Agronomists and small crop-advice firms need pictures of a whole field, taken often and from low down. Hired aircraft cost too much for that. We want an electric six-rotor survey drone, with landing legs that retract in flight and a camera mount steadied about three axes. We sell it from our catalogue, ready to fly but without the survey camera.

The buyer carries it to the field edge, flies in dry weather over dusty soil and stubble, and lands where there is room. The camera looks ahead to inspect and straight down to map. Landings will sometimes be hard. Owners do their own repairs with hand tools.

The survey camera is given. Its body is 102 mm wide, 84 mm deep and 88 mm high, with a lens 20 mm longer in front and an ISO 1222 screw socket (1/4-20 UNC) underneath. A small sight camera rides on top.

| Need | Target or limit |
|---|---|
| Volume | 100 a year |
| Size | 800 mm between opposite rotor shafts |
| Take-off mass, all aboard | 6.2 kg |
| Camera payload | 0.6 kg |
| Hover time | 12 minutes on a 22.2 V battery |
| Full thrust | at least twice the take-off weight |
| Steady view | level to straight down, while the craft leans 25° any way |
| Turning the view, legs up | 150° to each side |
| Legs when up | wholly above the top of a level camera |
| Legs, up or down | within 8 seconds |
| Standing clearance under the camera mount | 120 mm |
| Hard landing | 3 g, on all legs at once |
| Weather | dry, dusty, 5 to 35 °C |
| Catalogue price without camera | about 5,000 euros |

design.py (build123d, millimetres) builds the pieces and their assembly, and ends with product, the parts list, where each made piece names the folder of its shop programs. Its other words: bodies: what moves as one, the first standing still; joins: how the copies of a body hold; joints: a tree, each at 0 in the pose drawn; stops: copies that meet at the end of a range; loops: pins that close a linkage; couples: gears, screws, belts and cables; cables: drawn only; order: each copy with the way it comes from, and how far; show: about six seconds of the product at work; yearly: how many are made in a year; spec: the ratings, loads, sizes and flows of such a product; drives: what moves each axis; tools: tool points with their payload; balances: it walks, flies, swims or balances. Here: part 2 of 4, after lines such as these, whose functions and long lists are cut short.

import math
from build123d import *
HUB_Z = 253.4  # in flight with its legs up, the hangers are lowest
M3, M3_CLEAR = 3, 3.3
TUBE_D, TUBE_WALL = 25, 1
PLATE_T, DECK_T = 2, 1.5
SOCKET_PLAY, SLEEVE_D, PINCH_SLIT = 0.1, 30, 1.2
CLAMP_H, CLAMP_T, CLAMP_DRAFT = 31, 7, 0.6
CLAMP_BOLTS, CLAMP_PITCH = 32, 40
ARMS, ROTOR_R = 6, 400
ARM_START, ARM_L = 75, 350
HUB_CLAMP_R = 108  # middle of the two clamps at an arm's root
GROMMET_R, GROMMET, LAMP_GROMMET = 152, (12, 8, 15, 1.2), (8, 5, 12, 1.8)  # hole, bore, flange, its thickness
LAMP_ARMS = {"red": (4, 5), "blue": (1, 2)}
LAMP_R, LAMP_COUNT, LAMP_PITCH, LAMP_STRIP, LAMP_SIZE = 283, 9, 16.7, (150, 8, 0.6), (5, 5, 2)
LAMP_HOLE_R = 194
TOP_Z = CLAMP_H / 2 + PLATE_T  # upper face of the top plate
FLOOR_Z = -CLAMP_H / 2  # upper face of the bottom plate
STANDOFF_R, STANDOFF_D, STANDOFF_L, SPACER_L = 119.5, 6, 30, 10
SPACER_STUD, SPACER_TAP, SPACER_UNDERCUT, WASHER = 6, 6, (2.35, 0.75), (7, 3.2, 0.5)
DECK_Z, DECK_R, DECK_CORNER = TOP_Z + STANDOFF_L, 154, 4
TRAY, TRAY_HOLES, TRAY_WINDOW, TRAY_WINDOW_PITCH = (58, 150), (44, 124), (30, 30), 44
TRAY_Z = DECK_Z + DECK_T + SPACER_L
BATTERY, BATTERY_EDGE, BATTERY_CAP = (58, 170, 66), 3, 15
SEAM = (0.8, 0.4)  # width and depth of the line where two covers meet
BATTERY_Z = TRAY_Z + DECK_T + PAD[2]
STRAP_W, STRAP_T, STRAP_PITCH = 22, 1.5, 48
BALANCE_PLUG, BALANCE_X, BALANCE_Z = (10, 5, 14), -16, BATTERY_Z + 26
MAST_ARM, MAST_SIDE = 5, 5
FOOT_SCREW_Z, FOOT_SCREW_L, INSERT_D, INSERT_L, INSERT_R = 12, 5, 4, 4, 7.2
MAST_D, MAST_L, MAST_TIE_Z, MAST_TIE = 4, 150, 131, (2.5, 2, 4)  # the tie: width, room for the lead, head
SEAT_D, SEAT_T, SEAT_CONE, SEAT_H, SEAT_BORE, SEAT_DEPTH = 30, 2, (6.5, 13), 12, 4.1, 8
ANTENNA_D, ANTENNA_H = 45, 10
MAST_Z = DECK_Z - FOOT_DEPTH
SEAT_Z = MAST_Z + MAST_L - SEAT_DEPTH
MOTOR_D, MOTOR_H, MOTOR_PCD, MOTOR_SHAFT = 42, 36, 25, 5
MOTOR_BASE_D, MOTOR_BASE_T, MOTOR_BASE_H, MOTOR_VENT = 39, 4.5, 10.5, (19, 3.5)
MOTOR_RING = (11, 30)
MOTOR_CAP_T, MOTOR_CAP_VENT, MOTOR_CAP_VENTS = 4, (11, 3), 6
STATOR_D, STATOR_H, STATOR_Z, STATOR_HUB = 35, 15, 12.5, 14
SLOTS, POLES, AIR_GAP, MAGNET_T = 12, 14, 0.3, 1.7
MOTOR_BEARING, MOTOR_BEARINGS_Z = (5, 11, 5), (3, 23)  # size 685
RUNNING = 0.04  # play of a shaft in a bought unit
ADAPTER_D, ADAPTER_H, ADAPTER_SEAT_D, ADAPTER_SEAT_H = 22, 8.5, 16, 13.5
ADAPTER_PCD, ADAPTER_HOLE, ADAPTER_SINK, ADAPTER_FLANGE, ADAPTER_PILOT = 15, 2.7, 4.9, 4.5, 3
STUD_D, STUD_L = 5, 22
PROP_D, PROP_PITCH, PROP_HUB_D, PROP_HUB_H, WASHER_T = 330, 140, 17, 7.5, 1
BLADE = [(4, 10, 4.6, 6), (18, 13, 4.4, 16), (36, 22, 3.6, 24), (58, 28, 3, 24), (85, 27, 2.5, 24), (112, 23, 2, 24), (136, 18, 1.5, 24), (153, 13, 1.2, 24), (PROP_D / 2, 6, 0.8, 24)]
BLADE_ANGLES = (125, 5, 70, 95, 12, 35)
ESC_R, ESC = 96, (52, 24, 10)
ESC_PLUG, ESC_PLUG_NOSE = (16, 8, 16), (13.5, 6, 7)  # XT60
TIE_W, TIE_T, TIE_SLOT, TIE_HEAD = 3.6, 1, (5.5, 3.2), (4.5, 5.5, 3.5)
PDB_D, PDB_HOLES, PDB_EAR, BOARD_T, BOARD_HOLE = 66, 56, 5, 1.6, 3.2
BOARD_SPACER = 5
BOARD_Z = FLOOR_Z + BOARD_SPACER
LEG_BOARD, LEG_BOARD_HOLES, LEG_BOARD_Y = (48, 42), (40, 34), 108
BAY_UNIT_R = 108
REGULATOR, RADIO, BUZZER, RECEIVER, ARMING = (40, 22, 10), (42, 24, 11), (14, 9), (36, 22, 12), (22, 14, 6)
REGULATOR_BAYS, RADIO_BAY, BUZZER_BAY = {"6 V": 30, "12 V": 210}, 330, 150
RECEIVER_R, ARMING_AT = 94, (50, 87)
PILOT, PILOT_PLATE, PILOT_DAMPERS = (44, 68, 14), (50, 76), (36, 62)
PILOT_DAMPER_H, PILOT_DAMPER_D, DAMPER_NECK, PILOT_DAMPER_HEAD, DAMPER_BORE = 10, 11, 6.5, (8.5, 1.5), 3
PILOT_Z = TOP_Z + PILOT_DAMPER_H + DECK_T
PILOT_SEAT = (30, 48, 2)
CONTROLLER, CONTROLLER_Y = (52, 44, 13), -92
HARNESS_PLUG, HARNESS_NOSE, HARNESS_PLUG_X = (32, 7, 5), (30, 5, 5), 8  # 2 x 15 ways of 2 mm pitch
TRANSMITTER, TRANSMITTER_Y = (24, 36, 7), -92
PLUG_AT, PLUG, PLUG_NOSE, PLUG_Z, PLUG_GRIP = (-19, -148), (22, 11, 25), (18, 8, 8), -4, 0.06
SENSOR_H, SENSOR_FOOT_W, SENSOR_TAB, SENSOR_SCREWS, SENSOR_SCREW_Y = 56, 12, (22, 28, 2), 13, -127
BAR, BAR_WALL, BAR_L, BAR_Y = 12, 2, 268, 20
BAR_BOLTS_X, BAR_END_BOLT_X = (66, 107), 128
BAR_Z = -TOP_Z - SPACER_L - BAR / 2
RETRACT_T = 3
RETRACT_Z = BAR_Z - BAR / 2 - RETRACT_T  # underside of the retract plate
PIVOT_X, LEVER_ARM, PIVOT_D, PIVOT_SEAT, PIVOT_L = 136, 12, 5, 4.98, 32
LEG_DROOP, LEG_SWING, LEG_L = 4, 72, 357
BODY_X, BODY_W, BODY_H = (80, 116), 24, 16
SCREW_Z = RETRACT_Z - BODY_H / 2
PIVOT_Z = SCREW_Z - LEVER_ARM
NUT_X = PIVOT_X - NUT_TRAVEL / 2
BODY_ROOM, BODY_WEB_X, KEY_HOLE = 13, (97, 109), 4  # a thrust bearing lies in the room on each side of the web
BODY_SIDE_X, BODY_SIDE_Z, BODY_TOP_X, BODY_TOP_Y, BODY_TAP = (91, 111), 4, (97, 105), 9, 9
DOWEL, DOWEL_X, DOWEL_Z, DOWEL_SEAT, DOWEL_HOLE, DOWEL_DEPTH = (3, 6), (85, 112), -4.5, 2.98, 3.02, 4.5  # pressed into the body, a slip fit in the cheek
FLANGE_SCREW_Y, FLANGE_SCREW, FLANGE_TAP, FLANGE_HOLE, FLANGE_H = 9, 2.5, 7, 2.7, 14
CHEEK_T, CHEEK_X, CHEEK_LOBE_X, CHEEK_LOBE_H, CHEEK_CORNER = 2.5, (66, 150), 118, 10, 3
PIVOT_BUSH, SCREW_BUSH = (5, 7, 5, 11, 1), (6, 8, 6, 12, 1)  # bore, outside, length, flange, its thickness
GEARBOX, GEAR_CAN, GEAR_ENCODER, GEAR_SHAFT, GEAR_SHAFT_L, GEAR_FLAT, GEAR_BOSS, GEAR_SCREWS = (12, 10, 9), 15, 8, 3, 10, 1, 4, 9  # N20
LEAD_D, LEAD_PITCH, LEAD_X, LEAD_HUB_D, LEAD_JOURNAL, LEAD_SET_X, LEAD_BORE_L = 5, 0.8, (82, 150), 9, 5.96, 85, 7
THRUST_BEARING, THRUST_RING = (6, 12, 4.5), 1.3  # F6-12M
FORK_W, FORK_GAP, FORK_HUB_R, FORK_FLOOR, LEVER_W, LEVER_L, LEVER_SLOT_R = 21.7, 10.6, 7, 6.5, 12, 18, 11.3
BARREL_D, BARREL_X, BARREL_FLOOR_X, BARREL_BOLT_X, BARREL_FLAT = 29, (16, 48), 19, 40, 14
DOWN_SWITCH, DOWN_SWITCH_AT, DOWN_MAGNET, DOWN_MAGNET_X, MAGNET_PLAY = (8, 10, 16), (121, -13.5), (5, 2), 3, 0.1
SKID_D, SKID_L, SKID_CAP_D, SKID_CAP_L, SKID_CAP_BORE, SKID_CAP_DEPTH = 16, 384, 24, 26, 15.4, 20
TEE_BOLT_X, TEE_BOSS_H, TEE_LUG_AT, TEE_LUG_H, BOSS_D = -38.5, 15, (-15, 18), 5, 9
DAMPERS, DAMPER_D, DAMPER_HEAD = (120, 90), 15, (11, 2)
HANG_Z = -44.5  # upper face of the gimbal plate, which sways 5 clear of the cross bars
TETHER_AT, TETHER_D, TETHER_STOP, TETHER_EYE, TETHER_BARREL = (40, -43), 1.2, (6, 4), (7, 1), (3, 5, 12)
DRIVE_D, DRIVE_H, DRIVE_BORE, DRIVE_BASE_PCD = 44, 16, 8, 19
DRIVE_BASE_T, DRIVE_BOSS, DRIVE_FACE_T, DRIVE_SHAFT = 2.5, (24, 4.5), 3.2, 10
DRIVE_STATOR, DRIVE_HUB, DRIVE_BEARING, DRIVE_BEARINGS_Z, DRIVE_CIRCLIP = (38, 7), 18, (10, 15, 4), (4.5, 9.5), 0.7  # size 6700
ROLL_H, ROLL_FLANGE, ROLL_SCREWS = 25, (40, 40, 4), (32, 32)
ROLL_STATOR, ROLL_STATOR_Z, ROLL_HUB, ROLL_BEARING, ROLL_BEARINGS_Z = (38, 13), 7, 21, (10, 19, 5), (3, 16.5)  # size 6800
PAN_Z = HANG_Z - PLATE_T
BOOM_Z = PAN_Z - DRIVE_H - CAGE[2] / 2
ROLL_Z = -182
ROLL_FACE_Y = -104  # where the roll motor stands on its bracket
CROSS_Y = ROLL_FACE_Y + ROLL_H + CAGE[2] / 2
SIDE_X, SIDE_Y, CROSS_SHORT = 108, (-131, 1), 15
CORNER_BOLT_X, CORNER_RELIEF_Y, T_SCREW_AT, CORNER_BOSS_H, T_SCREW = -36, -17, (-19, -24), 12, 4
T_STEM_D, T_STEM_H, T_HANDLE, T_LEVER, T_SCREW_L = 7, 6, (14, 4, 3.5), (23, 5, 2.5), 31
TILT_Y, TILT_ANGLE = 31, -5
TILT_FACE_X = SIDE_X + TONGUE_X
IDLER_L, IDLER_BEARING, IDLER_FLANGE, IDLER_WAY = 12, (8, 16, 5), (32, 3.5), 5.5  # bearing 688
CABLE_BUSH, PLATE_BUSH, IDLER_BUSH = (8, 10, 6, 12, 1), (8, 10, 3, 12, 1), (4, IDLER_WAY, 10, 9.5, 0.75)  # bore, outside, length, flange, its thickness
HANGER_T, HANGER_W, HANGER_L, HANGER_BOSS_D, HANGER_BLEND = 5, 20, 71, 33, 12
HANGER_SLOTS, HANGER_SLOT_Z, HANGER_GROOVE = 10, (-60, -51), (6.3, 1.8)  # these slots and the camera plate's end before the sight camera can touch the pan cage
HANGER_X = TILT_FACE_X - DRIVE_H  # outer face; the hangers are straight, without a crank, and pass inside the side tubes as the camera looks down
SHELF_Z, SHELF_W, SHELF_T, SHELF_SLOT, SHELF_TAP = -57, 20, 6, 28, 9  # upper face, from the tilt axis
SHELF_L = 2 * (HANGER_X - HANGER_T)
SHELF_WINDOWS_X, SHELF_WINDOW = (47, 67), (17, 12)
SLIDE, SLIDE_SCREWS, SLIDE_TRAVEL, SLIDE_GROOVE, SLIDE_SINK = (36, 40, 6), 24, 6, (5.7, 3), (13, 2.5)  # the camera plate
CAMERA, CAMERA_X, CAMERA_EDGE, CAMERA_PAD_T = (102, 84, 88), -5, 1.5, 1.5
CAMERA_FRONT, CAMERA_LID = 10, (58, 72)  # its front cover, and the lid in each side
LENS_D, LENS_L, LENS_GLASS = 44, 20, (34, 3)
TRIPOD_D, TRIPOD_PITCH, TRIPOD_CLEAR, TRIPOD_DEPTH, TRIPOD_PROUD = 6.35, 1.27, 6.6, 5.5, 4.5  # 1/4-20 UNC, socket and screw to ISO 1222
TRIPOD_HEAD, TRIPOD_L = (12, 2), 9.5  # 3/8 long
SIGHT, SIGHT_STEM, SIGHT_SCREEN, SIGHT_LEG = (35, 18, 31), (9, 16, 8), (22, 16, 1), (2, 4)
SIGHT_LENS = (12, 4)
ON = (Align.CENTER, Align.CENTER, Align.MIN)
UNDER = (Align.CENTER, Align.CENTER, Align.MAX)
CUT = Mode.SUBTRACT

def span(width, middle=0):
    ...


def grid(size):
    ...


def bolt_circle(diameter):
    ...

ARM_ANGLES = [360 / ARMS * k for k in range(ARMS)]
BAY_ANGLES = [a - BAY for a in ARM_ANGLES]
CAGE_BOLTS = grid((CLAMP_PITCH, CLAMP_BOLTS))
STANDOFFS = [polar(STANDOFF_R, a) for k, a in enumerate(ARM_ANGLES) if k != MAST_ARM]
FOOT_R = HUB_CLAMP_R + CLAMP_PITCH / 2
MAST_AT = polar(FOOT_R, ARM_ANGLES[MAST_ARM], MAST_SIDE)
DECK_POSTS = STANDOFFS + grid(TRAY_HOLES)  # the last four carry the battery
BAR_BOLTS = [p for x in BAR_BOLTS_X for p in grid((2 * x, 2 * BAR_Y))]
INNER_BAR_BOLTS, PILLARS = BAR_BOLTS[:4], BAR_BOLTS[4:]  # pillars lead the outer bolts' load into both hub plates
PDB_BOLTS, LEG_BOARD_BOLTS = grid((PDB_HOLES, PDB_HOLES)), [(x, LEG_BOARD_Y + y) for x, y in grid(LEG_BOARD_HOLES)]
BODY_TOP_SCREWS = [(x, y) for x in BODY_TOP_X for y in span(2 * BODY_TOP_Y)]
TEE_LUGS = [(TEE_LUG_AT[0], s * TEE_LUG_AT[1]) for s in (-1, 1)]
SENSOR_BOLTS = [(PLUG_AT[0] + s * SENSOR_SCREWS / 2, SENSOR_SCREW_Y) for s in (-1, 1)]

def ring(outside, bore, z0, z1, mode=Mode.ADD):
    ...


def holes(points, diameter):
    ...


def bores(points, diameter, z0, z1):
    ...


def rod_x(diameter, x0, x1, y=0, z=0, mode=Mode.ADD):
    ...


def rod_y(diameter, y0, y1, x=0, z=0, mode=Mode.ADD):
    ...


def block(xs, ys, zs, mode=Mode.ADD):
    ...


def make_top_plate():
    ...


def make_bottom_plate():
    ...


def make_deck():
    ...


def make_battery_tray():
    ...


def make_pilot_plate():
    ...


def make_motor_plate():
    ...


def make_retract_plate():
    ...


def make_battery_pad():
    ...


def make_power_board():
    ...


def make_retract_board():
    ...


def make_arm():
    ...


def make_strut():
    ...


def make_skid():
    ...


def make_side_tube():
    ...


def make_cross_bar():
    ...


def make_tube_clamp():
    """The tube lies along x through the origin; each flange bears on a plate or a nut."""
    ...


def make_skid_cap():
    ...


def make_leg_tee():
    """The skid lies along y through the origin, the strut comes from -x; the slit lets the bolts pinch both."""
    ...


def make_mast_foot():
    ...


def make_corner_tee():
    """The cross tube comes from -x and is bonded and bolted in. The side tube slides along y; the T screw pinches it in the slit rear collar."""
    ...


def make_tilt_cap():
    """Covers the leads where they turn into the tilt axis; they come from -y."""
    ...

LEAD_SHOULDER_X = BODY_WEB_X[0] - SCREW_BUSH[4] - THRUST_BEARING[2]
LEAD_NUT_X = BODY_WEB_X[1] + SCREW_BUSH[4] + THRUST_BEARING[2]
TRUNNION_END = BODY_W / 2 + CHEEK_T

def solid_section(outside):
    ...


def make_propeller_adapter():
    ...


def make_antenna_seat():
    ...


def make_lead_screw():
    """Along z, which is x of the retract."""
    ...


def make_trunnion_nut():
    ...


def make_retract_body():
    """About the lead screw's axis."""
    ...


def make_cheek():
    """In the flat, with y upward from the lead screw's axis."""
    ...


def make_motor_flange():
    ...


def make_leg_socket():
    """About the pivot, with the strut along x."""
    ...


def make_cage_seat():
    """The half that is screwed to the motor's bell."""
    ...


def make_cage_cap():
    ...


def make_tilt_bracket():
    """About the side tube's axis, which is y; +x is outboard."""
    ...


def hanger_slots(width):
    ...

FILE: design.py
def make_hanger():
    """About the tilt axis, with y upward; the grooved face is outboard."""
    with BuildPart() as hanger:
        with BuildSketch() as outline:
            Circle(HANGER_BOSS_D / 2)
            with Locations((0, -HANGER_L / 2)):
                RectangleRounded(HANGER_W, HANGER_L, CHEEK_CORNER)
            fillet([v for v in outline.vertices() if abs(abs(v.X) - HANGER_W / 2) < 0.01 and v.Y > -HANGER_BOSS_D], HANGER_BLEND)
            holes(bolt_circle(MOTOR_PCD), M3_CLEAR)
            Circle(CABLE_BUSH[1] / 2, mode=CUT)
        extrude(amount=HANGER_T)
        extrude(hanger_slots(M3_CLEAR), amount=HANGER_T, mode=CUT)
        extrude(Plane.XY.offset(HANGER_T) * hanger_slots(HANGER_GROOVE[0]), amount=-HANGER_GROOVE[1], mode=CUT)
    return hanger.part


def make_camera_tray():
    """The camera plate's two screws slide sideways in its slot."""
    with BuildPart() as tray:
        with BuildSketch():
            Rectangle(SHELF_L, SHELF_W)
            with Locations((CAMERA_X, 0)):
                SlotCenterToCenter(SHELF_SLOT, M3_CLEAR, mode=CUT)
            with Locations(*[(s * x, 0) for x in SHELF_WINDOWS_X for s in (-1, 1)]):
                RectangleRounded(*SHELF_WINDOW, CHEEK_CORNER, mode=CUT)
        extrude(amount=SHELF_T)
        for x, y in grid((SHELF_L, HANGER_SLOTS)):
            rod_x(M3, x, x - math.copysign(SHELF_TAP, x), y, SHELF_T / 2, CUT)
    return tray.part


def slide_slots(width, length=SLIDE_TRAVEL):
    with BuildSketch() as slots:
        with GridLocations(SLIDE_SCREWS, 0, 2, 1):
            SlotCenterToCenter(length, width, rotation=90)
    return slots.sketch


def nut_grooves():
    return slide_slots(SLIDE_GROOVE[0], SLIDE_TRAVEL + M3)


def make_camera_plate():
    """Slides fore and aft on two screws, whose nuts lie in grooves under the pad."""
    with BuildPart() as plate:
        with BuildSketch():
            RectangleRounded(*SLIDE[:2], DECK_CORNER)
            Circle(TRIPOD_CLEAR / 2, mode=CUT)
        extrude(amount=SLIDE[2])
        extrude(slide_slots(M3_CLEAR), amount=SLIDE[2], mode=CUT)
        extrude(Plane.XY.offset(SLIDE[2]) * nut_grooves(), amount=-SLIDE_GROOVE[1], mode=CUT)
        bores([(0, 0)], SLIDE_SINK[0], 0, SLIDE_SINK[1])
    return plate.part


# Bought motors

def wound_stator(outside, bore, height, z, overhang):
    root, tip = bore / 2 + 2.5, outside / 2
    coil = 2 * (root + 1.5) * math.tan(math.pi / SLOTS) - 0.6
    with BuildPart() as stator:
        ring(2 * root, bore, z, z + height)
        with BuildSketch(Plane.XY.offset(z)):
            Circle(tip)
            Circle(tip - 1.2, mode=CUT)
            with PolarLocations(tip, SLOTS, 180 / SLOTS):
                Rectangle(4, 1.6, mode=CUT)
            with PolarLocations((root + tip) / 2 - 0.5, SLOTS):
                Rectangle(tip - root, 2.4)
        extrude(amount=height)
        with PolarLocations((root + tip) / 2, SLOTS):
            with Locations((0, 0, z + height / 2)):
                Box(tip - root - 3, coil, height + 2 * overhang)
    return stator.part


def magnet_ring(outside, stator, z0, z1, magnets):
    face = stator / 2 + AIR_GAP
    with BuildPart() as rotor:
        ring(outside, 2 * (face + MAGNET_T), z0, z1)
        with BuildSketch(Plane.XY.offset(magnets[0])):
            with PolarLocations(face + MAGNET_T / 2 + 0.1, POLES):
                Rectangle(MAGNET_T + 0.2, 1.6 * math.pi * face / POLES)
        extrude(amount=magnets[1])
    return rotor.part


def sealed_bearing(size, play=0):
    bore, outside, width = size
    with BuildPart() as bearing:
        ring(outside, bore + play, 0, width)
        for z in (0, width - 0.3):
            ring(outside - (outside - bore) / 3.5, bore + (outside - bore) / 3.5, z, z + 0.3, CUT)
    return bearing.part


def make_motor_base():
    with BuildPart() as base:
        ring(MOTOR_BASE_D, 0, 0, MOTOR_BASE_H)
        ring(MOTOR_BASE_D - 4, 0, MOTOR_BASE_T, MOTOR_BASE_H, CUT)
        with PolarLocations(MOTOR_BASE_D / 2, 4):
            with Locations((0, 0, MOTOR_BASE_T)):
                Box(MOTOR_BASE_D / 3, *MOTOR_VENT, align=ON, mode=CUT)
        ring(STATOR_HUB, 0, MOTOR_BASE_T, MOTOR_BEARINGS_Z[1] + MOTOR_BEARING[2])
        bores([(0, 0)], MOTOR_BEARING[1] - 2, 0, MOTOR_H)
        bores([(0, 0)], MOTOR_BEARING[1], 0, MOTOR_BEARINGS_Z[0] + MOTOR_BEARING[2])
        bores([(0, 0)], MOTOR_BEARING[1], MOTOR_BEARINGS_Z[1], MOTOR_H)
        bores(bolt_circle(MOTOR_PCD), M3, 0, MOTOR_BASE_T)
    return base.part


def make_motor_stator():
    return wound_stator(STATOR_D, STATOR_HUB, STATOR_H, STATOR_Z, 2)


def make_motor_bearing():
    return sealed_bearing(MOTOR_BEARING, RUNNING)


def make_motor_magnet_ring():
    return magnet_ring(MOTOR_D, STATOR_D, *MOTOR_RING, (STATOR_Z, STATOR_H))


def make_motor_bell():
    """The windowed cap with the shaft and its circlip."""
    with BuildPart() as bell:
        ring(MOTOR_D, 0, MOTOR_RING[1], MOTOR_H)
        chamfer(bell.edges().sort_by(Axis.Z)[-1], 0.8)
        ring(MOTOR_D - 4, 0, MOTOR_RING[1], MOTOR_H - MOTOR_CAP_T, CUT)
        with BuildSketch(Plane.XY.offset(MOTOR_RING[1])):
            with PolarLocations(MOTOR_D / 2 - 6, MOTOR_CAP_VENTS):
                RectangleRounded(6.5, MOTOR_CAP_VENT[0], 2.5)
        extrude(amount=MOTOR_H, mode=CUT)
        with PolarLocations(MOTOR_D / 2 - 2, MOTOR_CAP_VENTS):
            with Locations((0, 0, MOTOR_RING[1] + 1)):
                Box(6, MOTOR_CAP_VENT[0] / 2, MOTOR_CAP_VENT[1], align=ON, mode=CUT)
        ring(MOTOR_SHAFT, 0, 1, MOTOR_H + ADAPTER_PILOT)
        ring(MOTOR_SHAFT + 1.5, 0, MOTOR_BEARINGS_Z[1] + MOTOR_BEARING[2] + RUNNING, MOTOR_H - MOTOR_CAP_T)
        ring(MOTOR_SHAFT + 1.5, 0, MOTOR_BEARINGS_Z[0] - 0.7, MOTOR_BEARINGS_Z[0] - RUNNING)
        bores(bolt_circle(ADAPTER_PCD), FLANGE_SCREW, MOTOR_H - MOTOR_CAP_T, MOTOR_H)
    return bell.part


def make_gimbal_motor_base():
    """With the spacer between its bearings, and the circlip that keeps them in when the gimbal hangs on them."""
    rear, front = DRIVE_BEARINGS_Z
    with BuildPart() as base:
        ring(DRIVE_D, 0, 0, DRIVE_BASE_T)
        ring(DRIVE_BOSS[0], 0, 0, DRIVE_BOSS[1])
        ring(DRIVE_HUB, 0, 0, front + DRIVE_BEARING[2] + DRIVE_CIRCLIP)
        bores([(0, 0)], DRIVE_BORE, 0, DRIVE_H)
        bores([(0, 0)], DRIVE_BEARING[1] - 2, 2, DRIVE_H)
        for z in (rear, front):
            bores([(0, 0)], DRIVE_BEARING[1], z, z + DRIVE_BEARING[2])
        bores(bolt_circle(DRIVE_BASE_PCD), M3, 0, DRIVE_BOSS[1])
    return base.part


def make_gimbal_motor_stator():
    return wound_stator(DRIVE_STATOR[0], DRIVE_HUB, DRIVE_STATOR[1], DRIVE_BOSS[1], 1)


def make_gimbal_motor_bearing():
    return sealed_bearing(DRIVE_BEARING, RUNNING)


def gimbal_bell(height, skirt, stator, stator_z, bearing, bearings_z):
    """With its hollow shaft, whose shoulder and lock nut take both bearings between them; the nut carries the encoder's magnet."""
    rear, front = bearings_z[0], bearings_z[1] + bearing[2]
    with BuildPart() as bell:
        add(magnet_ring(DRIVE_D, stator[0], skirt, height, (stator_z, stator[1])))
        ring(DRIVE_D, 0, height - DRIVE_FACE_T, height)
        chamfer(bell.edges().sort_by(Axis.Z)[-1], 0.6)
        if front > height - DRIVE_FACE_T:
            bores([(0, 0)], DRIVE_HUB + 1, 0, front + 1)
        ring(DRIVE_SHAFT, 0, rear - 1.5, height)
        ring(DRIVE_SHAFT + 2, 0, rear - 1.5, rear - RUNNING)
        ring(DRIVE_SHAFT + 2, 0, front + RUNNING, height)
        bores([(0, 0)], DRIVE_BORE, 0, height)
        bores(bolt_circle(MOTOR_PCD), M3, height - DRIVE_FACE_T, height)
    return bell.part


def make_gimbal_motor_bell():
    return gimbal_bell(DRIVE_H, DRIVE_BASE_T + 0.5, DRIVE_STATOR, DRIVE_BOSS[1], DRIVE_BEARING, DRIVE_BEARINGS_Z)


def make_roll_motor_base():
    """Its bearings go in from both ends, against one shoulder."""
    rear, front = ROLL_BEARINGS_Z
    with BuildPart() as base:
        with BuildSketch():
            RectangleRounded(*ROLL_FLANGE[:2], CHEEK_CORNER)
            holes(grid(ROLL_SCREWS), M3)
        extrude(amount=ROLL_FLANGE[2])
        ring(ROLL_HUB, 0, 0, front + ROLL_BEARING[2])
        bores([(0, 0)], ROLL_BEARING[1] - 2, 0, ROLL_H)
        bores([(0, 0)], ROLL_BEARING[1], 0, rear + ROLL_BEARING[2])
        bores([(0, 0)], ROLL_BEARING[1], front, ROLL_H)
    return base.part


def make_roll_motor_stator():
    return wound_stator(ROLL_STATOR[0], ROLL_HUB, ROLL_STATOR[1], ROLL_STATOR_Z, 1.3)


def make_roll_motor_bearing():
    return sealed_bearing(ROLL_BEARING, RUNNING)


def make_roll_motor_bell():
    return gimbal_bell(ROLL_H, ROLL_FLANGE[2] + 0.5, ROLL_STATOR, ROLL_STATOR_Z, ROLL_BEARING, ROLL_BEARINGS_Z)


def make_gear_motor():
    width, height, gears = GEARBOX
    with BuildPart() as motor:
        Box(width, height, gears, align=UNDER)
        with BuildSketch(Plane.XY.offset(-gears)):
            Circle(width / 2)
            Rectangle(width + 1, height, mode=Mode.INTERSECT)
        extrude(amount=-GEAR_CAN)
        ring(GEAR_BOSS, 0, -gears - GEAR_CAN - 2, 0.8)
        block(span(width), span(height), (-gears - GEAR_CAN - GEAR_ENCODER, -gears - GEAR_CAN - 2))
        bores([(0, 0)], GEAR_SHAFT + RUNNING, -4, 1)
        bores([(0, 0)], 7, -4.6, -1.6)
        bores([(s * GEAR_SCREWS / 2, 0) for s in (-1, 1)], 1.6, -2, 0)
    return motor.part


def make_gear_motor_shaft():
    with BuildPart() as shaft:
        ring(GEAR_SHAFT, 0, -4, GEAR_SHAFT_L)
        ring(6.6, 0, -4.5, -1.7)
        block(span(GEAR_SHAFT), (GEAR_FLAT, GEAR_SHAFT), (1, GEAR_SHAFT_L), CUT)
    return shaft.part


def aerofoil(chord, thick, angle):
    """A cambered section with its leading edge toward +x."""
    nose, tail = (0.42 * chord, 0), (-0.58 * chord, 0)
    with BuildSketch() as section:
        with BuildLine():
            Spline(nose, (0.33 * chord, 0.45 * thick), (0.08 * chord, 0.65 * thick), (-0.3 * chord, 0.42 * thick), tail)
            Spline(tail, (-0.3 * chord, -0.12 * thick), (0.08 * chord, -0.33 * thick), (0.33 * chord, -0.3 * thick), nose)
        make_face()
    return Pos(0, PROP_HUB_H / 2) * Rot(0, 0, angle) * section.sketch


def propeller():
    """Turns anticlockwise, seen from above."""
    sections = [Plane.YZ.offset(radius) * aerofoil(chord, thick, min(math.degrees(math.atan(PROP_PITCH / (2 * math.pi * radius))), steepest))
                for radius, chord, thick, steepest in BLADE]
    with BuildPart() as blade:
        loft(sections)
    with BuildPart() as prop:
        Cylinder(PROP_HUB_D / 2, PROP_HUB_H, align=ON, rotation=(0, 0, 90))
        with PolarLocations(0, 2):
            add(blade.part)
        bores([(0, 0)], STUD_D + 0.05, 0, PROP_HUB_H)
    return prop.part


def make_propeller_ccw():
    return propeller()


def make_propeller_cw():
    return mirror(propeller(), Plane.XZ)


# Other bought units

ESC_INLET = Plane((-ESC[0] / 2, 0, ESC[2] / 2), x_dir=(0, 1, 0), z_dir=(-1, 0, 0)).location
HARNESS_INLET = Plane((HARNESS_PLUG_X, -CONTROLLER[1] / 2, SPACER_L / 2), x_dir=(1, 0, 0), z_dir=(0, -1, 0)).location


def cased(size, edge=1.5):
    with BuildPart() as case:
        Box(*size, align=ON)
        fillet(case.edges().filter_by(Axis.Z) + case.edges().group_by(Axis.Z)[-1], edge)
    return case.part


def seam(plane, size, corner):
    """The groove round a case whose section in that plane has this size."""
    with BuildSketch(plane, mode=Mode.PRIVATE) as band:
        Rectangle(size[0] + 2, size[1] + 2)
        RectangleRounded(size[0] - 2 * SEAM[1], size[1] - 2 * SEAM[1], corner, mode=CUT)
    extrude(plane * band.sketch_local, amount=SEAM[0] / 2, both=True, mode=CUT)


def make_battery():
    with BuildPart() as pack:
        Box(*BATTERY, align=ON)
        fillet(pack.edges(), BATTERY_EDGE)
        for y in span(BATTERY[1] - 2 * BATTERY_CAP):
            seam(Plane((0, y, BATTERY[2] / 2), x_dir=(1, 0, 0), z_dir=(0, 1, 0)), BATTERY[::2], BATTERY_EDGE)
    return pack.part


def make_battery_strap():
    height = BATTERY_Z + BATTERY[2] - TRAY_Z
    with BuildPart() as strap:
        with BuildSketch(Plane.XZ) as loop:
            with Locations((0, height / 2)):
                Rectangle(BATTERY[0] + 2 * STRAP_T, height + 2 * STRAP_T)
                Rectangle(BATTERY[0], height, mode=CUT)
            fillet(loop.vertices().group_by(Axis.Y)[-1], BATTERY_EDGE + STRAP_T)
            fillet([v for v in loop.vertices() if abs(v.Y - height) < 0.01], BATTERY_EDGE)
            fillet(loop.vertices().group_by(Axis.Y)[0], STRAP_T)
        extrude(amount=STRAP_W / 2, both=True)
    return strap.part


def keyed_plug(size, nose, key):
    """Its nose points down; two corners of the nose are cut off, so that it goes in one way only."""
    with BuildPart() as plug:
        Box(*size, align=ON)
        chamfer(plug.edges().filter_by(Axis.Z), key)
        Box(*nose, align=UNDER)
        chamfer([e for e in plug.edges().filter_by(Axis.Z) if e.center().Z < 0 < e.center().X], key)
    return plug.part


def plug_socket(nose, key):
    """The room for a keyed plug's nose, which its sprung contacts grip."""
    return keyed_plug((nose[0] + 2, nose[1] + 2, 1), (nose[0] - PLUG_GRIP, nose[1] - PLUG_GRIP, nose[2]), key)


def make_battery_plug():
    with BuildPart() as plug:
        Box(*PLUG, align=ON)
        chamfer(plug.edges().filter_by(Axis.Z), 1.5)
        Box(*PLUG_NOSE, align=UNDER)
    return plug.part


def make_speed_controller():
    with BuildPart() as esc:
        add(cased(ESC, 1.5))
        add(ESC_INLET * plug_socket(ESC_PLUG_NOSE, 1.5), mode=CUT)
    return esc.part


def make_gimbal_controller():
    with BuildPart() as controller:
        add(cased(CONTROLLER))
        add(HARNESS_INLET * plug_socket(HARNESS_NOSE, 1), mode=CUT)
    return controller.part


def make_tether_eye():
    """Its barrel, which is swaged on the rope, points along -x."""
    across, start, end = TETHER_BARREL
    with BuildPart() as eye:
        ring(TETHER_EYE[0], 0, 0, TETHER_EYE[1])
        block((-start - 1, 0), span(across - 0.6), (0, TETHER_EYE[1]))
        rod_x(across, -end, -start, z=across / 2 + 0.1)
        bores([(0, 0)], WASHER[1], 0, TETHER_EYE[1])
    return eye.part


def make_power_module():
    """Current sensor and 5 V regulator in a sleeve, with an XT90 socket on top and a tab for the hub."""
    floor = FLOOR_Z - PLUG_Z
    with BuildPart() as module:
        with BuildSketch(Plane.XZ) as outline:
            Polygon((-PLUG[0] / 2, 0), (-PLUG[0] / 2, -SENSOR_H * 0.6), (-SENSOR_FOOT_W / 2, -SENSOR_H), (SENSOR_FOOT_W / 2, -SENSOR_H), (PLUG[0] / 2, -SENSOR_H * 0.6), (PLUG[0] / 2, 0), align=None)
            fillet(outline.vertices().sort_by(Axis.Y)[:4], 4)
        extrude(amount=PLUG[1] / 2 + 1, both=True)
        block(span(SENSOR_TAB[0]), (0, SENSOR_TAB[1]), (floor, floor + SENSOR_TAB[2]))
        Box(PLUG_NOSE[0] - PLUG_GRIP, PLUG_NOSE[1] - PLUG_GRIP, PLUG_NOSE[2], align=UNDER, mode=CUT)
        bores([(x - PLUG_AT[0], y - PLUG_AT[1]) for x, y in SENSOR_BOLTS], M3_CLEAR, floor, 0)
    return module.part


def make_flight_controller():
    with BuildPart() as pilot:
        Box(*PILOT_SEAT, align=ON)
        with Locations((0, 0, PILOT_SEAT[2])):
            add(cased(PILOT, 2))
    return pilot.part


def make_arming_switch():
    with BuildPart() as switch:
        add(cased(ARMING))
        ring(ARMING[1] / 2, 0, ARMING[2], ARMING[2] + 2)
    return switch.part


def make_buzzer():
    with BuildPart() as buzzer:
        Cylinder(BUZZER[0] / 2, BUZZER[1], align=ON)
        bores([(0, 0)], 2, BUZZER[1] - 2, BUZZER[1])
    return buzzer.part


def make_antenna():
    with BuildPart() as puck:
        with BuildSketch(Plane.XZ):
            with BuildLine():
                Polyline((0, ANTENNA_H), (0, 0), (ANTENNA_D / 2 - 4, 0))
                ThreePointArc((ANTENNA_D / 2 - 4, 0), (ANTENNA_D / 2, 3.2), (ANTENNA_D / 2 - 2.5, 6.4))
                TangentArc((0, ANTENNA_H), (ANTENNA_D / 2 - 2.5, 6.4), tangent=(1, 0))
            make_face()
        revolve(axis=Axis.Z)
    return puck.part


def make_lamp_strip():
    """Stuck along the underside of a tube that lies on the x axis."""
    length, width, thick = LAMP_STRIP
    with BuildPart() as strip:
        rod_x(TUBE_D + 2 * thick, *span(length))
        block(span(length), span(width), (-TUBE_D, 0), Mode.INTERSECT)
        with Locations((0, 0, -TUBE_D / 2)):
            with GridLocations(LAMP_PITCH, 0, LAMP_COUNT, 1):
                Box(*LAMP_SIZE[:2], LAMP_SIZE[2] + thick, align=UNDER)
        rod_x(TUBE_D, *span(length), mode=CUT)
    return strip.part


def tube_grommet(size):
    """As it sits in the wall of a tube that lies on the x axis."""
    hole, bore, flange, lip = size
    with BuildPart() as neck:
        ring(hole, 0, 0, TUBE_D)
    with BuildPart() as wall:
        rod_x(TUBE_D, -TUBE_D, TUBE_D)
        rod_x(TUBE_D - 2 * TUBE_WALL, -TUBE_D, TUBE_D, mode=CUT)
        add(neck.part, mode=CUT)
    with BuildPart() as grommet:
        rod_x(TUBE_D + 2 * lip, -TUBE_D, TUBE_D)
        rod_x(TUBE_D - 2 * TUBE_WALL - 2 * lip, -TUBE_D, TUBE_D, mode=CUT)
        ring(flange, bore, 0, TUBE_D, Mode.INTERSECT)
        add(wall.part, mode=CUT)
    return grommet.part


def make_mast_tie():
    """Closed round the mast and the antenna's lead, which runs on its +y side."""
    width, room, head = MAST_TIE
    with BuildPart() as tie:
        with BuildSketch():
            with Locations((0, room / 2)):
                SlotCenterToCenter(room, MAST_D + 2 * TIE_T, rotation=90)
                SlotCenterToCenter(room, MAST_D, rotation=90, mode=CUT)
        extrude(amount=width / 2, both=True)
        block((MAST_D / 2 + TIE_T / 2, MAST_D / 2 + TIE_T + head), span(head, room / 2), span(head))
    return tie.part


def make_cable_tie():
    """Closed round a speed controller and the plate under it."""
    with BuildPart() as tie:
        block(span(TIE_W), span(ESC[1] + 2 * TIE_T), (-PLATE_T - TIE_T, ESC[2] + TIE_T))
        block(span(TIE_W), span(ESC[1]), (-PLATE_T, ESC[2]), CUT)
        with Locations((0, ESC[1] / 4, ESC[2])):
            Box(TIE_HEAD[1], TIE_HEAD[0], TIE_HEAD[2], align=ON)
    return tie.part


def damper(diameter, height, heads, below, above):
    """A hollow silicone ball between two plates, with a head behind each."""
    neck, head, lip, bore = DAMPER_NECK / 2, heads[0] / 2, heads[1], DAMPER_BORE / 2
    with BuildPart() as ball:
        with BuildSketch(Plane.XZ):
            with BuildLine():
                Polyline((head, height), (neck, height), (neck, height + above), (head, height + above), (neck, height + above + lip), (bore, height + above + lip),
                         (bore, -below - lip), (neck, -below - lip), (head, -below), (neck, -below), (neck, 0), (head, 0))
                ThreePointArc((head, 0), (diameter / 2, height / 2), (head, height))
            make_face()
        revolve(axis=Axis.Z)
    return ball.part


def make_camera():
    with BuildPart() as camera:
        Box(*CAMERA, align=ON)
        chamfer(camera.edges(), CAMERA_EDGE)
        seam(Plane((0, CAMERA[1] / 2 - CAMERA_FRONT, CAMERA[2] / 2), x_dir=(1, 0, 0), z_dir=(0, 1, 0)), CAMERA[::2], 2 * CAMERA_EDGE)
        with BuildSketch(*[Plane.YZ.offset(x) for x in span(CAMERA[0])]):
            with Locations((-CAMERA_FRONT / 2, CAMERA[2] / 2)):
                RectangleRounded(*CAMERA_LID, CHEEK_CORNER)
                RectangleRounded(*[v - 2 * SEAM[0] for v in CAMERA_LID], CHEEK_CORNER - SEAM[0], mode=CUT)
        extrude(amount=SEAM[1], both=True, mode=CUT)
        front = CAMERA[1] / 2 + LENS_L
        rod_y(LENS_D, 0, front, z=CAMERA[2] / 2)
        rod_y(LENS_GLASS[0], front - 2 * LENS_GLASS[1], front, z=CAMERA[2] / 2, mode=CUT)
        bores([(0, 0)], TRIPOD_D, 0, TRIPOD_DEPTH)
        bores([(0, 0)], TRIPOD_D, CAMERA[2] - TRIPOD_DEPTH, CAMERA[2])
    return camera.part


def make_camera_glass():
    with BuildPart() as glass:
        front = CAMERA[1] / 2 + LENS_L
        rod_y(LENS_GLASS[0], front - 2 * LENS_GLASS[1], front - LENS_GLASS[1], z=CAMERA[2] / 2)
    return glass.part


def make_sight_camera():
    (width, depth, height), (foot, neck, stem) = SIGHT, SIGHT_STEM
    with BuildPart() as sight:
        with BuildSketch(Plane.XZ.offset(-depth / 2)) as outline:
            Polygon((-width / 2, stem), (width / 2, stem), (width / 2, stem + height), (-width / 2 + 3, stem + height - 1), align=None)
            fillet(outline.vertices().sort_by(Axis.Y)[2:], 6)
        extrude(amount=depth)
        block(span(SIGHT_SCREEN[0]), (-depth / 2, SIGHT_SCREEN[2] - depth / 2), span(SIGHT_SCREEN[1], stem + height / 2), CUT)
        rod_y(SIGHT_LENS[0], 0, depth / 2 + SIGHT_LENS[1], z=stem + height / 2)
        Cone(foot / 2, neck / 2, stem, align=ON)
        ring(TRIPOD_D, 0, -TRIPOD_PROUD, 0)
        for s in (-1, 1):
            block(span(SIGHT_LEG[0], s * (width - SIGHT_LEG[0]) / 2), span(SIGHT_LEG[1], s * (depth - SIGHT_LEG[1]) / 2), (0, stem))
    return sight.part


# Standard parts

SCREW_HEADS = {1.6: (3, 1.6, 1.5), 2.5: (4.5, 2.5, 2), 3: (5.5, 3, 2.5)}  # ISO 4762: head, height, key
LOCK_NUTS = {3: (5.5, 2.4, 4), 5: (8, 4.7, 6.2)}


def key_socket(across, top, depth):
    with BuildSketch(Plane.XY.offset(top), mode=Mode.PRIVATE) as key:
        RegularPolygon(across / 2, 6, major_radius=False)
    extrude(key.sketch, amount=-depth, mode=CUT)


def button_screw(length):
    """ISO 7380 M3."""
    with BuildPart() as screw:
        revolve(solid_section([(1.15, -length), (M3 / 2, 0.35 - length), (M3 / 2, 0), (2.85, 0), (2.85, 0.3), (2.3, 1.1), (1.25, 1.65)]), Axis.Z)
        key_socket(2, 1.65, 1)
    return screw.part


def cap_screw(size, length):
    head, height, key = SCREW_HEADS[size]
    with BuildPart() as screw:
        ring(size, 0, -length, 0)
        ring(head, 0, 0, height)
        key_socket(key, height, height / 2)
    return screw.part


def lock_nut(size):
    across, hexagon, height = LOCK_NUTS[size]
    with BuildPart() as nut:
        with BuildSketch():
            RegularPolygon(across / 2, 6, major_radius=False)
        extrude(amount=hexagon)
        ring(across * 0.94, 0, hexagon, height)
        bores([(0, 0)], size, 0, height)
    return nut.part


def sleeve(outside, bore, length):
    with BuildPart() as piece:
        ring(outside, bore, 0, length)
    return piece.part


def plain_nut():
    """ISO 4032 M3."""
    across, height, _ = LOCK_NUTS[M3]
    with BuildPart() as nut:
        with BuildSketch():
            RegularPolygon(across / 2, 6, major_radius=False)
            Circle(M3 / 2, mode=CUT)
        extrude(amount=height)
    return nut.part


def thrust_rings():
    """The shaft ring with its balls, and the housing ring."""
    bore, outside, width = THRUST_BEARING
    with BuildPart() as turning:
        ring(outside - 0.2, bore, 0, THRUST_RING)
        ring(outside - 1, bore + 1, THRUST_RING, width - THRUST_RING)
    with BuildPart() as standing:
        ring(outside, bore + 0.2, width - THRUST_RING, width)
    return turning.part, standing.part


def hexagon_standoff():
    """Its stud points down."""
    across = LOCK_NUTS[M3][0]
    with BuildPart() as standoff:
        ring(1.18 * across, 0, 0, SPACER_L)
        chamfer(standoff.edges().filter_by(GeomType.CIRCLE), 0.08 * across)
        with BuildSketch():
            RegularPolygon(across / 2, 6, major_radius=False, rotation=30)
        extrude(amount=SPACER_L, mode=Mode.INTERSECT)
        bores([(0, 0)], M3, SPACER_L - SPACER_TAP, SPACER_L)
        ring(SPACER_UNDERCUT[0], 0, -SPACER_UNDERCUT[1], 0)
        ring(M3, 0, -SPACER_STUD, -SPACER_UNDERCUT[1])
        chamfer(standoff.edges().group_by(Axis.Z)[0], 0.3)
    return standoff.part

def make_mast_insert():
    with BuildPart() as insert:
        ring(INSERT_D, M3, -INSERT_L, 0)
    return insert.part


def flanged_bush(size):
    bore, outside, length, flange, thick = size
    with BuildPart() as bush:
        ring(flange, bore + RUNNING, 0, thick)
        ring(outside, bore + RUNNING, thick - length, 0)
    return bush.part


def lead_bush(size):
    bore, outside, length, flange, thick = size
    with BuildPart() as bush:
        ring(flange, bore, 0, thick)
        ring(outside - SOCKET_PLAY, bore, thick - length, 0)
    return bush.part


def grub_screw(length):
    """ISO 4026 M3."""
    with BuildPart() as screw:
        ring(M3, 0, -length, 0)
        key_socket(1.5, 0, 1.2)
    return screw.part


def make_t_screw():
    with BuildPart() as screw:
        ring(T_SCREW, 0, -T_SCREW_L, 0)
        ring(T_STEM_D, 0, 0, T_STEM_H)
        with Locations((T_HANDLE[0] / 5, 0, T_STEM_H)):
            add(cased(T_HANDLE, 1))
    return screw.part


def make_lever_nut():
    with BuildPart() as nut:
        ring(T_STEM_D, 0, 0, T_STEM_H + T_LEVER[2])
        with Locations(((T_LEVER[0] - T_STEM_D) / 2, 0, T_STEM_H)):
            add(cased(T_LEVER, 1))
        bores([(0, 0)], T_SCREW, 0, T_STEM_H + T_LEVER[2])
    return nut.part


def make_tripod_screw():
    with BuildPart() as screw:
        ring(TRIPOD_D, 0, -TRIPOD_L, 0)
        ring(TRIPOD_HEAD[0], 0, 0, TRIPOD_HEAD[1])
        key_socket(4, TRIPOD_HEAD[1], 2)
    return screw.part


# Places

FLIP = Rot(180, 0, 0)
TO_X, TO_Y = Rot(0, 90, 0), Rot(-90, 0, 0)  # turn a piece's z axis onto x or y
HUB = Pos(0, 0, HUB_Z)
ARM_AT = [HUB * Rot(0, 0, a) for a in ARM_ANGLES]
BAY_AT = [HUB * Rot(0, 0, a) for a in BAY_ANGLES]
SIDES = [HUB, HUB * Rot(0, 0, 180)]  # right, left
# A cage is two clamps under a plate, or in the gimbal a seat and a cap; its tube lies along x, its plate or seat faces +z.
HUB_CAGES = [a * Pos(HUB_CLAMP_R, 0, 0) for a in ARM_AT]
TIP_CAGES = [a * Pos(ROTOR_R, 0, 0) for a in ARM_AT]
PAN_CAGE = HUB * Pos(0, 0, BOOM_Z) * Rot(0, 0, 90)
ROLL_CAGE = HUB * Pos(0, CROSS_Y, ROLL_Z) * Rot(90, 0, 0)
CAGES, GIMBAL_CAGES = HUB_CAGES + TIP_CAGES, [PAN_CAGE, ROLL_CAGE]
MOTORS = [c * Pos(0, 0, TOP_Z) for c in TIP_CAGES]
ADAPTERS = [m * Pos(0, 0, MOTOR_H) for m in MOTORS]
PROPS = [m * Pos(0, 0, ADAPTER_SEAT_H) * Rot(0, 0, b - a) for m, a, b in zip(ADAPTERS, ARM_ANGLES, BLADE_ANGLES)]
FOOT = ARM_AT[MAST_ARM] * Pos(FOOT_R, 0, TOP_Z)
SCREWS = [s * Pos(0, 0, SCREW_Z) for s in SIDES]
THRUST_BEARINGS = [s * Pos(x, 0, 0) * Rot(0, a, 0) for s in SCREWS for x, a in ((LEAD_SHOULDER_X, 90), (LEAD_NUT_X, -90))]  # one lifts the leg, one bears the craft
GEAR_MOTORS = [s * Pos(BODY_X[0] - CHEEK_T, 0, 0) * TO_X * Rot(0, 0, 90) for s in SCREWS]
LEGS = [s * Pos(PIVOT_X, 0, PIVOT_Z) * Rot(0, LEG_DROOP, 0) for s in SIDES]
TEES = [leg * Pos(LEG_L, 0, 0) for leg in LEGS]
GIMBAL_SIDES = [HUB * Pos(0, 0, ROLL_Z) * Rot(0, a, 0) for a in (0, 180)]  # right, left
TILT = HUB * Pos(0, TILT_Y, ROLL_Z) * Rot(TILT_ANGLE, 0, 0)
TILT_ENDS = [g * Pos(TILT_FACE_X, TILT_Y, 0) * Rot(0, -90, 0) for g in GIMBAL_SIDES]
PAN_BASE, ROLL_BASE = HUB * Pos(0, 0, PAN_Z) * FLIP, HUB * Pos(0, ROLL_FACE_Y, ROLL_Z) * TO_Y
DRIVE_BASES = [PAN_BASE, TILT_ENDS[0]]
CORNERS = [g * Pos(SIDE_X, CROSS_Y, 0) for g in GIMBAL_SIDES]
HANGERS = [TILT * Rot(0, 0, a) * Pos(HANGER_X - HANGER_T, 0, 0) * Plane.YZ.location for a in (0, 180)]
SLIDE_AT = TILT * Pos(CAMERA_X, 0, SHELF_Z)
SLIDE_BOLTS = [(x, 0) for x in span(SLIDE_SCREWS)]
CAMERA_AT = SLIDE_AT * Pos(0, 0, SLIDE[2] + CAMERA_PAD_T)
CONTROLLER_AT = HUB * Pos(0, CONTROLLER_Y, -TOP_Z) * FLIP
LEG_BOARD_Z = -TOP_Z - BOARD_SPACER  # it hangs under the hub with its sockets downward, where a hand reaches them
BALANCE_Y = -(BATTERY[1] + BALANCE_PLUG[1]) / 2
T_SCREWS = [HUB * Pos(s * (SIDE_X + T_SCREW_AT[0]), CROSS_Y + T_SCREW_AT[1], ROLL_Z) * Rot(0, 0, a) for s, a in ((1, 130), (-1, 200))]
LIT_ARMS = sorted(k for arms in LAMP_ARMS.values() for k in arms)
# Clamp bolts by cage, each with the depth of its nut, which bears on a plate or a washer; the mast's foot takes two longer ones.
CLAMP_BOLT_AT = [(k, c * Pos(x, y, 0), TOP_Z if c in HUB_CAGES else CLAMP_H / 2 + WASHER[2], k == MAST_ARM and x > 0) for k, c in enumerate(CAGES) for x, y in CAGE_BOLTS]


def at(points, z, place=HUB, turn=Location()):
    return [place * Pos(x, y, z) * turn for x, y in points]


def in_bay(angle, z=FLOOR_Z):
    return HUB * Rot(0, 0, angle) * Pos(BAY_UNIT_R, 0, z)


if __name__ == "__main__":
    m3 = {length: button_screw(length) for length in (5, 6, 8, 10, 12, 14, 16, 20, 30, 35)} | {length: cap_screw(M3, length) for length in (40, 45)}
    nut, nut5, bare_nut, clamp_washer, m25x8, m16 = lock_nut(3), lock_nut(5), plain_nut(), sleeve(*WASHER), cap_screw(2.5, 8), cap_screw(1.6, 4)
    arm, clamp, motor_plate, lamp_strip = make_arm(), make_tube_clamp(), make_motor_plate(), make_lamp_strip()
    grommet, lamp_grommet, pillar = tube_grommet(GROMMET), tube_grommet(LAMP_GROMMET), sleeve(STANDOFF_D, M3, CLAMP_H)
    motor_base, motor_stator, motor_bearing, motor_ring, motor_bell = make_motor_base(), make_motor_stator(), make_motor_bearing(), make_motor_magnet_ring(), make_motor_bell()
    adapter, ccw, cw, washer = make_propeller_adapter(), make_propeller_ccw(), make_propeller_cw(), sleeve(10, 5.3, WASHER_T)
    standoff, hex_standoff, board_spacer = sleeve(STANDOFF_D, M3, STANDOFF_L), hexagon_standoff(), sleeve(STANDOFF_D, BOARD_HOLE, BOARD_SPACER)
    esc, esc_plug, tie, regulator, strap = make_speed_controller(), keyed_plug(ESC_PLUG, ESC_PLUG_NOSE, 1.5), make_cable_tie(), cased(REGULATOR), make_battery_strap()
    pilot_damper = damper(PILOT_DAMPER_D, PILOT_DAMPER_H, PILOT_DAMPER_HEAD, PLATE_T, DECK_T)
    gimbal_damper = damper(DAMPER_D, -TOP_Z - HANG_Z, DAMPER_HEAD, PLATE_T, PLATE_T)
    bar, retract_plate, retract_body, cheek, flange = make_cross_bar(), make_retract_plate(), make_retract_body(), make_cheek(), make_motor_flange()
    gear_motor, gear_shaft, lead_screw, trunnion = make_gear_motor(), make_gear_motor_shaft(), make_lead_screw(), make_trunnion_nut()
    screw_bush, pivot_bush, pin, dowel, set_screw = flanged_bush(SCREW_BUSH), flanged_bush(PIVOT_BUSH), sleeve(PIVOT_D, 0, PIVOT_L), sleeve(DOWEL[0], 0, DOWEL[1]), grub_screw(M3)
    shaft_ring, housing_ring = thrust_rings()
    down_switch, magnet = cased(DOWN_SWITCH, 1), sleeve(DOWN_MAGNET[0], 0, DOWN_MAGNET[1])
    socket, strut, leg_tee, skid, skid_cap = make_leg_socket(), make_strut(), make_leg_tee(), make_skid(), make_skid_cap()
    drive_base, drive_stator, drive_bearing, drive_bell = make_gimbal_motor_base(), make_gimbal_motor_stator(), make_gimbal_motor_bearing(), make_gimbal_motor_bell()
    corner_tee, side_tube, tilt_bracket, tilt_cap, hanger = make_corner_tee(), make_side_tube(), make_tilt_bracket(), make_tilt_cap(), make_hanger()
    t_screw, lever_nut, cable_bush = make_t_screw(), make_lever_nut(), lead_bush(CABLE_BUSH)
    cage_seat, cage_cap, cage_bolt, roll_bearing = make_cage_seat(), make_cage_cap(), cap_screw(M3, 20), make_roll_motor_bearing()
    idler_bore, idler_outside, idler_width = IDLER_BEARING
    ends = [(BAR_END_BOLT_X, s * BAR_Y) for s in (-1, 1)]
    across = (Location(), Rot(180, 0, 0))

    assembly = Compound(children=[
        HUB * Pos(0, 0, -TOP_Z) * make_bottom_plate(),  # Bottom plate-1
        HUB * Pos(0, 0, CLAMP_H / 2) * make_top_plate(),  # Top plate-1
        *[a * Pos(ARM_START, 0, 0) * arm for a in ARM_AT],  # Arm
        *[c * Pos(x, 0, 0) * clamp for c in CAGES for x in span(CLAMP_PITCH)],  # Tube clamp
        *[p * Pos(0, 0, TOP_Z) * m3[40] for _, p, _, long in CLAMP_BOLT_AT if not long],  # Clamp bolt
        *[p * Pos(0, 0, TOP_Z + PLATE_T) * m3[45] for _, p, _, long in CLAMP_BOLT_AT if long],  # Foot bolt
        *[p * Pos(0, 0, -depth) * clamp_washer for _, p, depth, _ in CLAMP_BOLT_AT if depth < TOP_Z],  # Clamp washer
        *[p * Pos(0, 0, -depth) * FLIP * nut for _, p, depth, _ in CLAMP_BOLT_AT],  # Clamp nut
        *[c * Pos(0, 0, CLAMP_H / 2) * motor_plate for c in TIP_CAGES],  # Motor plate
        *[p * grommet for p in [*(a * Pos(GROMMET_R, 0, 0) for a in ARM_AT), *GIMBAL_CAGES]],  # Grommet
        *[ARM_AT[k] * Pos(LAMP_HOLE_R, 0, 0) * FLIP * lamp_grommet for k in LIT_ARMS],  # Lamp grommet
        *[ARM_AT[k] * Pos(LAMP_R, 0, 0) * lamp_strip for k in LAMP_ARMS["red"]],  # Red lamp strip
        *[ARM_AT[k] * Pos(LAMP_R, 0, 0) * lamp_strip for k in LAMP_ARMS["blue"]],  # Blue lamp strip
        *[m * motor_base for m in MOTORS],  # Motor base
        *[m * motor_stator for m in MOTORS],  # Motor stator
        *[m * Pos(0, 0, z) * motor_bearing for m in MOTORS for z in MOTOR_BEARINGS_Z],  # Motor bearing
        *[m * motor_ring for m in MOTORS],  # Motor magnet ring
        *[m * motor_bell for m in MOTORS],  # Motor bell
        *[p * m3[6] for m in MOTORS for p in at(bolt_circle(MOTOR_PCD), -PLATE_T, m, FLIP)],  # Motor screw
        *[a * adapter for a in ADAPTERS],  # Propeller adapter
        *[p * m25x8 for a in ADAPTERS for p in at(bolt_circle(ADAPTER_PCD), ADAPTER_FLANGE, a)],  # Adapter screw
        *[p * ccw for p in PROPS[::2]],  # Propeller CCW
        *[p * cw for p in PROPS[1::2]],  # Propeller CW
        *[p * Pos(0, 0, PROP_HUB_H) * washer for p in PROPS],  # Propeller washer
        *[p * Pos(0, 0, PROP_HUB_H + WASHER_T) * nut5 for p in PROPS],  # Propeller nut
        *[p * standoff for p in at(DECK_POSTS, TOP_Z)],  # Deck standoff
        *[p * m3[8] for p in at(DECK_POSTS, CLAMP_H / 2, turn=FLIP) + at(STANDOFFS, DECK_Z + DECK_T)],  # Deck screw
        HUB * Pos(0, 0, DECK_Z) * make_deck(),  # Deck-1
        *[p * hex_standoff for p in at(grid(TRAY_HOLES), DECK_Z + DECK_T)],  # Tray standoff
        *[p * m3[6] for p in at(grid(TRAY_HOLES), TRAY_Z + DECK_T)],  # Tray screw
        HUB * Pos(0, 0, TRAY_Z) * make_battery_tray(),  # Battery tray-1
        HUB * Pos(0, 0, TRAY_Z + DECK_T) * make_battery_pad(),  # Battery pad-1
        HUB * Pos(0, 0, BATTERY_Z) * make_battery(),  # Battery-1
        HUB * Pos(BALANCE_X, BALANCE_Y, BALANCE_Z) * cased(BALANCE_PLUG, 0.8),  # Balance plug-1
        *[HUB * Pos(0, y, TRAY_Z) * strap for y in span(STRAP_PITCH)],  # Battery strap
        HUB * Pos(*PLUG_AT, PLUG_Z) * make_battery_plug(),  # Battery plug-1
        HUB * Pos(*PLUG_AT, PLUG_Z) * make_power_module(),  # Power module-1
        *[p * m3[10] for p in at(SENSOR_BOLTS, FLOOR_Z + SENSOR_TAB[2])],  # Module screw
        *[p * nut for p in at(SENSOR_BOLTS, -TOP_Z, turn=FLIP)],  # Module nut
        FOOT * make_mast_foot(),  # Mast foot-1
        FOOT * Pos(INSERT_R, MAST_SIDE, FOOT_SCREW_Z) * TO_X * make_mast_insert(),  # Mast insert-1
        FOOT * Pos(MAST_D / 2 + FOOT_SCREW_L, MAST_SIDE, FOOT_SCREW_Z) * TO_X * grub_screw(FOOT_SCREW_L),  # Mast screw-1
        HUB * Pos(*MAST_AT, MAST_Z) * sleeve(MAST_D, 0, MAST_L),  # Mast-1
        HUB * Pos(*MAST_AT, MAST_TIE_Z) * make_mast_tie(),  # Mast tie-1
        HUB * Pos(*MAST_AT, SEAT_Z) * make_antenna_seat(),  # Antenna seat-1
        HUB * Pos(*MAST_AT, SEAT_Z + SEAT_H) * make_antenna(),  # Antenna-1
        HUB * Pos(0, 0, BOARD_Z) * make_power_board(),  # Power board-1
        HUB * Pos(0, LEG_BOARD_Y, LEG_BOARD_Z) * FLIP * make_retract_board(),  # Retract board-1
        *[p * board_spacer for p in at(PDB_BOLTS, FLOOR_Z) + at(LEG_BOARD_BOLTS, LEG_BOARD_Z)],  # Board spacer
        *[p * m3[14] for p in at(PDB_BOLTS, BOARD_Z + BOARD_T) + at(LEG_BOARD_BOLTS, LEG_BOARD_Z - BOARD_T, turn=FLIP)],  # Board screw
        *[p * nut for p in at(PDB_BOLTS, -TOP_Z, turn=FLIP) + at(LEG_BOARD_BOLTS, FLOOR_Z)],  # Board nut
        *[b * Pos(ESC_R, 0, TOP_Z) * esc for b in BAY_AT],  # Speed controller
        *[b * Pos(ESC_R, 0, TOP_Z) * ESC_INLET * esc_plug for b in BAY_AT],  # Branch plug
        *[b * Pos(ESC_R, 0, TOP_Z) * tie for b in BAY_AT],  # Cable tie
        in_bay(REGULATOR_BAYS["6 V"]) * regulator,  # Retract regulator-1
        in_bay(REGULATOR_BAYS["12 V"]) * regulator,  # Gimbal regulator-1
        in_bay(RADIO_BAY) * cased(RADIO),  # Telemetry radio-1
        in_bay(BUZZER_BAY) * make_buzzer(),  # Buzzer-1
        HUB * Pos(0, TRANSMITTER_Y, FLOOR_Z) * cased(TRANSMITTER),  # Video transmitter-1
        HUB * Pos(RECEIVER_R, 0, TOP_Z) * cased(RECEIVER),  # Receiver-1
        HUB * Pos(*ARMING_AT, DECK_Z + DECK_T) * make_arming_switch(),  # Arming switch-1
        *[p * pilot_damper for p in at(grid(PILOT_DAMPERS), TOP_Z)],  # Pilot damper
        HUB * Pos(0, 0, PILOT_Z - DECK_T) * make_pilot_plate(),  # Pilot plate-1
        HUB * Pos(0, 0, PILOT_Z) * make_flight_controller(),  # Flight controller-1
        CONTROLLER_AT * make_gimbal_controller(),  # Gimbal controller-1
        CONTROLLER_AT * HARNESS_INLET * keyed_plug(HARNESS_PLUG, HARNESS_NOSE, 1),  # Gimbal plug-1
        *[HUB * Pos(-BAR_L / 2, y, BAR_Z) * bar for y in span(2 * BAR_Y)],  # Cross bar
        *[p * hex_standoff for p in at(BAR_BOLTS, -TOP_Z, turn=FLIP)],  # Bar standoff
        *[p * m3[20] for p in at(BAR_BOLTS, RETRACT_Z, turn=FLIP)],  # Bar bolt
        *[p * bare_nut for p in at(INNER_BAR_BOLTS, FLOOR_Z)],  # Bar nut
        *[p * pillar for p in at(PILLARS, FLOOR_Z)],  # Hub pillar
        *[p * m3[8] for p in at(PILLARS, TOP_Z)],  # Pillar screw
        *[p * m3[20] for s in SIDES for p in at(ends, BAR_Z + BAR / 2, s)],  # Bar end bolt
        *[p * nut for s in SIDES for p in at(ends, RETRACT_Z, s, FLIP)],  # Bar end nut
        *[s * Pos(0, 0, RETRACT_Z) * retract_plate for s in SIDES],  # Retract plate
        *[p * m3[10] for s in SIDES for p in at(BODY_TOP_SCREWS, RETRACT_Z + RETRACT_T, s)],  # Body screw
        *[s * retract_body for s in SCREWS],  # Retract body
        *[s * Pos(0, y, 0) * Rot(90, 0, 0) * cheek for s in SCREWS for y in (-BODY_W / 2, TRUNNION_END)],  # Cheek
        *[s * Pos(x, side * TRUNNION_END, BODY_SIDE_Z) * Rot(-90 * side, 0, 0) * m3[8] for s in SCREWS for side in (-1, 1) for x in BODY_SIDE_X],  # Cheek screw
        *[s * Pos(x, side * TRUNNION_END, DOWEL_Z) * Rot(90 * side, 0, 0) * dowel for s in SCREWS for side in (-1, 1) for x in DOWEL_X],  # Cheek dowel
        *[s * Pos(PIVOT_X, side * BODY_W / 2, PIVOT_Z) * Rot(90 * side, 0, 0) * pivot_bush for s in SIDES for side in (-1, 1)],  # Pivot bush
        *[s * Pos(x, 0, 0) * Rot(0, a, 0) * screw_bush for s in SCREWS for x, a in zip(BODY_WEB_X, (-90, 90))],  # Screw bush
        *[g * flange for g in GEAR_MOTORS],  # Motor flange
        *[g * Pos(x, 0, 0) * FLIP * m25x8 for g in GEAR_MOTORS for x in span(2 * FLANGE_SCREW_Y)],  # Flange screw
        *[g * Pos(x, 0, CHEEK_T) * m16 for g in GEAR_MOTORS for x in span(GEAR_SCREWS)],  # Gearbox screw
        *[g * gear_motor for g in GEAR_MOTORS],  # Gear motor
        *[g * gear_shaft for g in GEAR_MOTORS],  # Gear motor shaft
        *[s * TO_X * Rot(0, 0, 180) * lead_screw for s in SCREWS],  # Lead screw
        *[t * shaft_ring for t in THRUST_BEARINGS],  # Thrust bearing shaft ring
        *[t * housing_ring for t in THRUST_BEARINGS],  # Thrust bearing housing ring
        *[s * Pos(LEAD_SET_X, 0, GEAR_FLAT + M3) * set_screw for s in SCREWS],  # Set screw
        *[s * Pos(LEAD_NUT_X, 0, 0) * TO_X * nut5 for s in SCREWS],  # Thrust nut
        *[s * Pos(NUT_X, 0, 0) * TO_Y * trunnion for s in SCREWS],  # Trunnion nut
        *[HUB * Pos(s * DOWN_SWITCH_AT[0], -BODY_W / 2, SCREW_Z + DOWN_SWITCH_AT[1]) * TO_Y * down_switch for s in (1, -1)],  # Down switch
        *[leg * socket for leg in LEGS],  # Leg socket
        *[leg * Pos(0, -PIVOT_L / 2, 0) * TO_Y * pin for leg in LEGS],  # Pivot pin
        *[leg * Pos(DOWN_MAGNET_X, 0, -FORK_HUB_R) * magnet for leg in LEGS],  # Down magnet
        *[leg * Pos(BARREL_FLOOR_X, 0, 0) * strut for leg in LEGS],  # Strut
        *[leg * Pos(x, 0, z) * m3[35] for leg in LEGS for x, z in ((BARREL_BOLT_X, BARREL_FLAT), (LEG_L + TEE_BOLT_X, TEE_BOSS_H))],  # Strut bolt
        *[leg * Pos(x, 0, -z) * FLIP * nut for leg in LEGS for x, z in ((BARREL_BOLT_X, BARREL_FLAT), (LEG_L + TEE_BOLT_X, TEE_BOSS_H))],  # Strut nut
        *[t * leg_tee for t in TEES],  # Leg tee
        *[p * m3[16] for t in TEES for p in at(TEE_LUGS, TEE_LUG_H, t)],  # Tee bolt
        *[p * nut for t in TEES for p in at(TEE_LUGS, -TEE_LUG_H, t, FLIP)],  # Tee nut
        *[t * Pos(0, -SKID_L / 2, 0) * Rot(0, 0, 90) * skid for t in TEES],  # Skid
        *[t * turn * Pos(0, SKID_L / 2 - SKID_CAP_DEPTH, 0) * TO_Y * skid_cap for t in TEES for turn in across],  # Skid cap
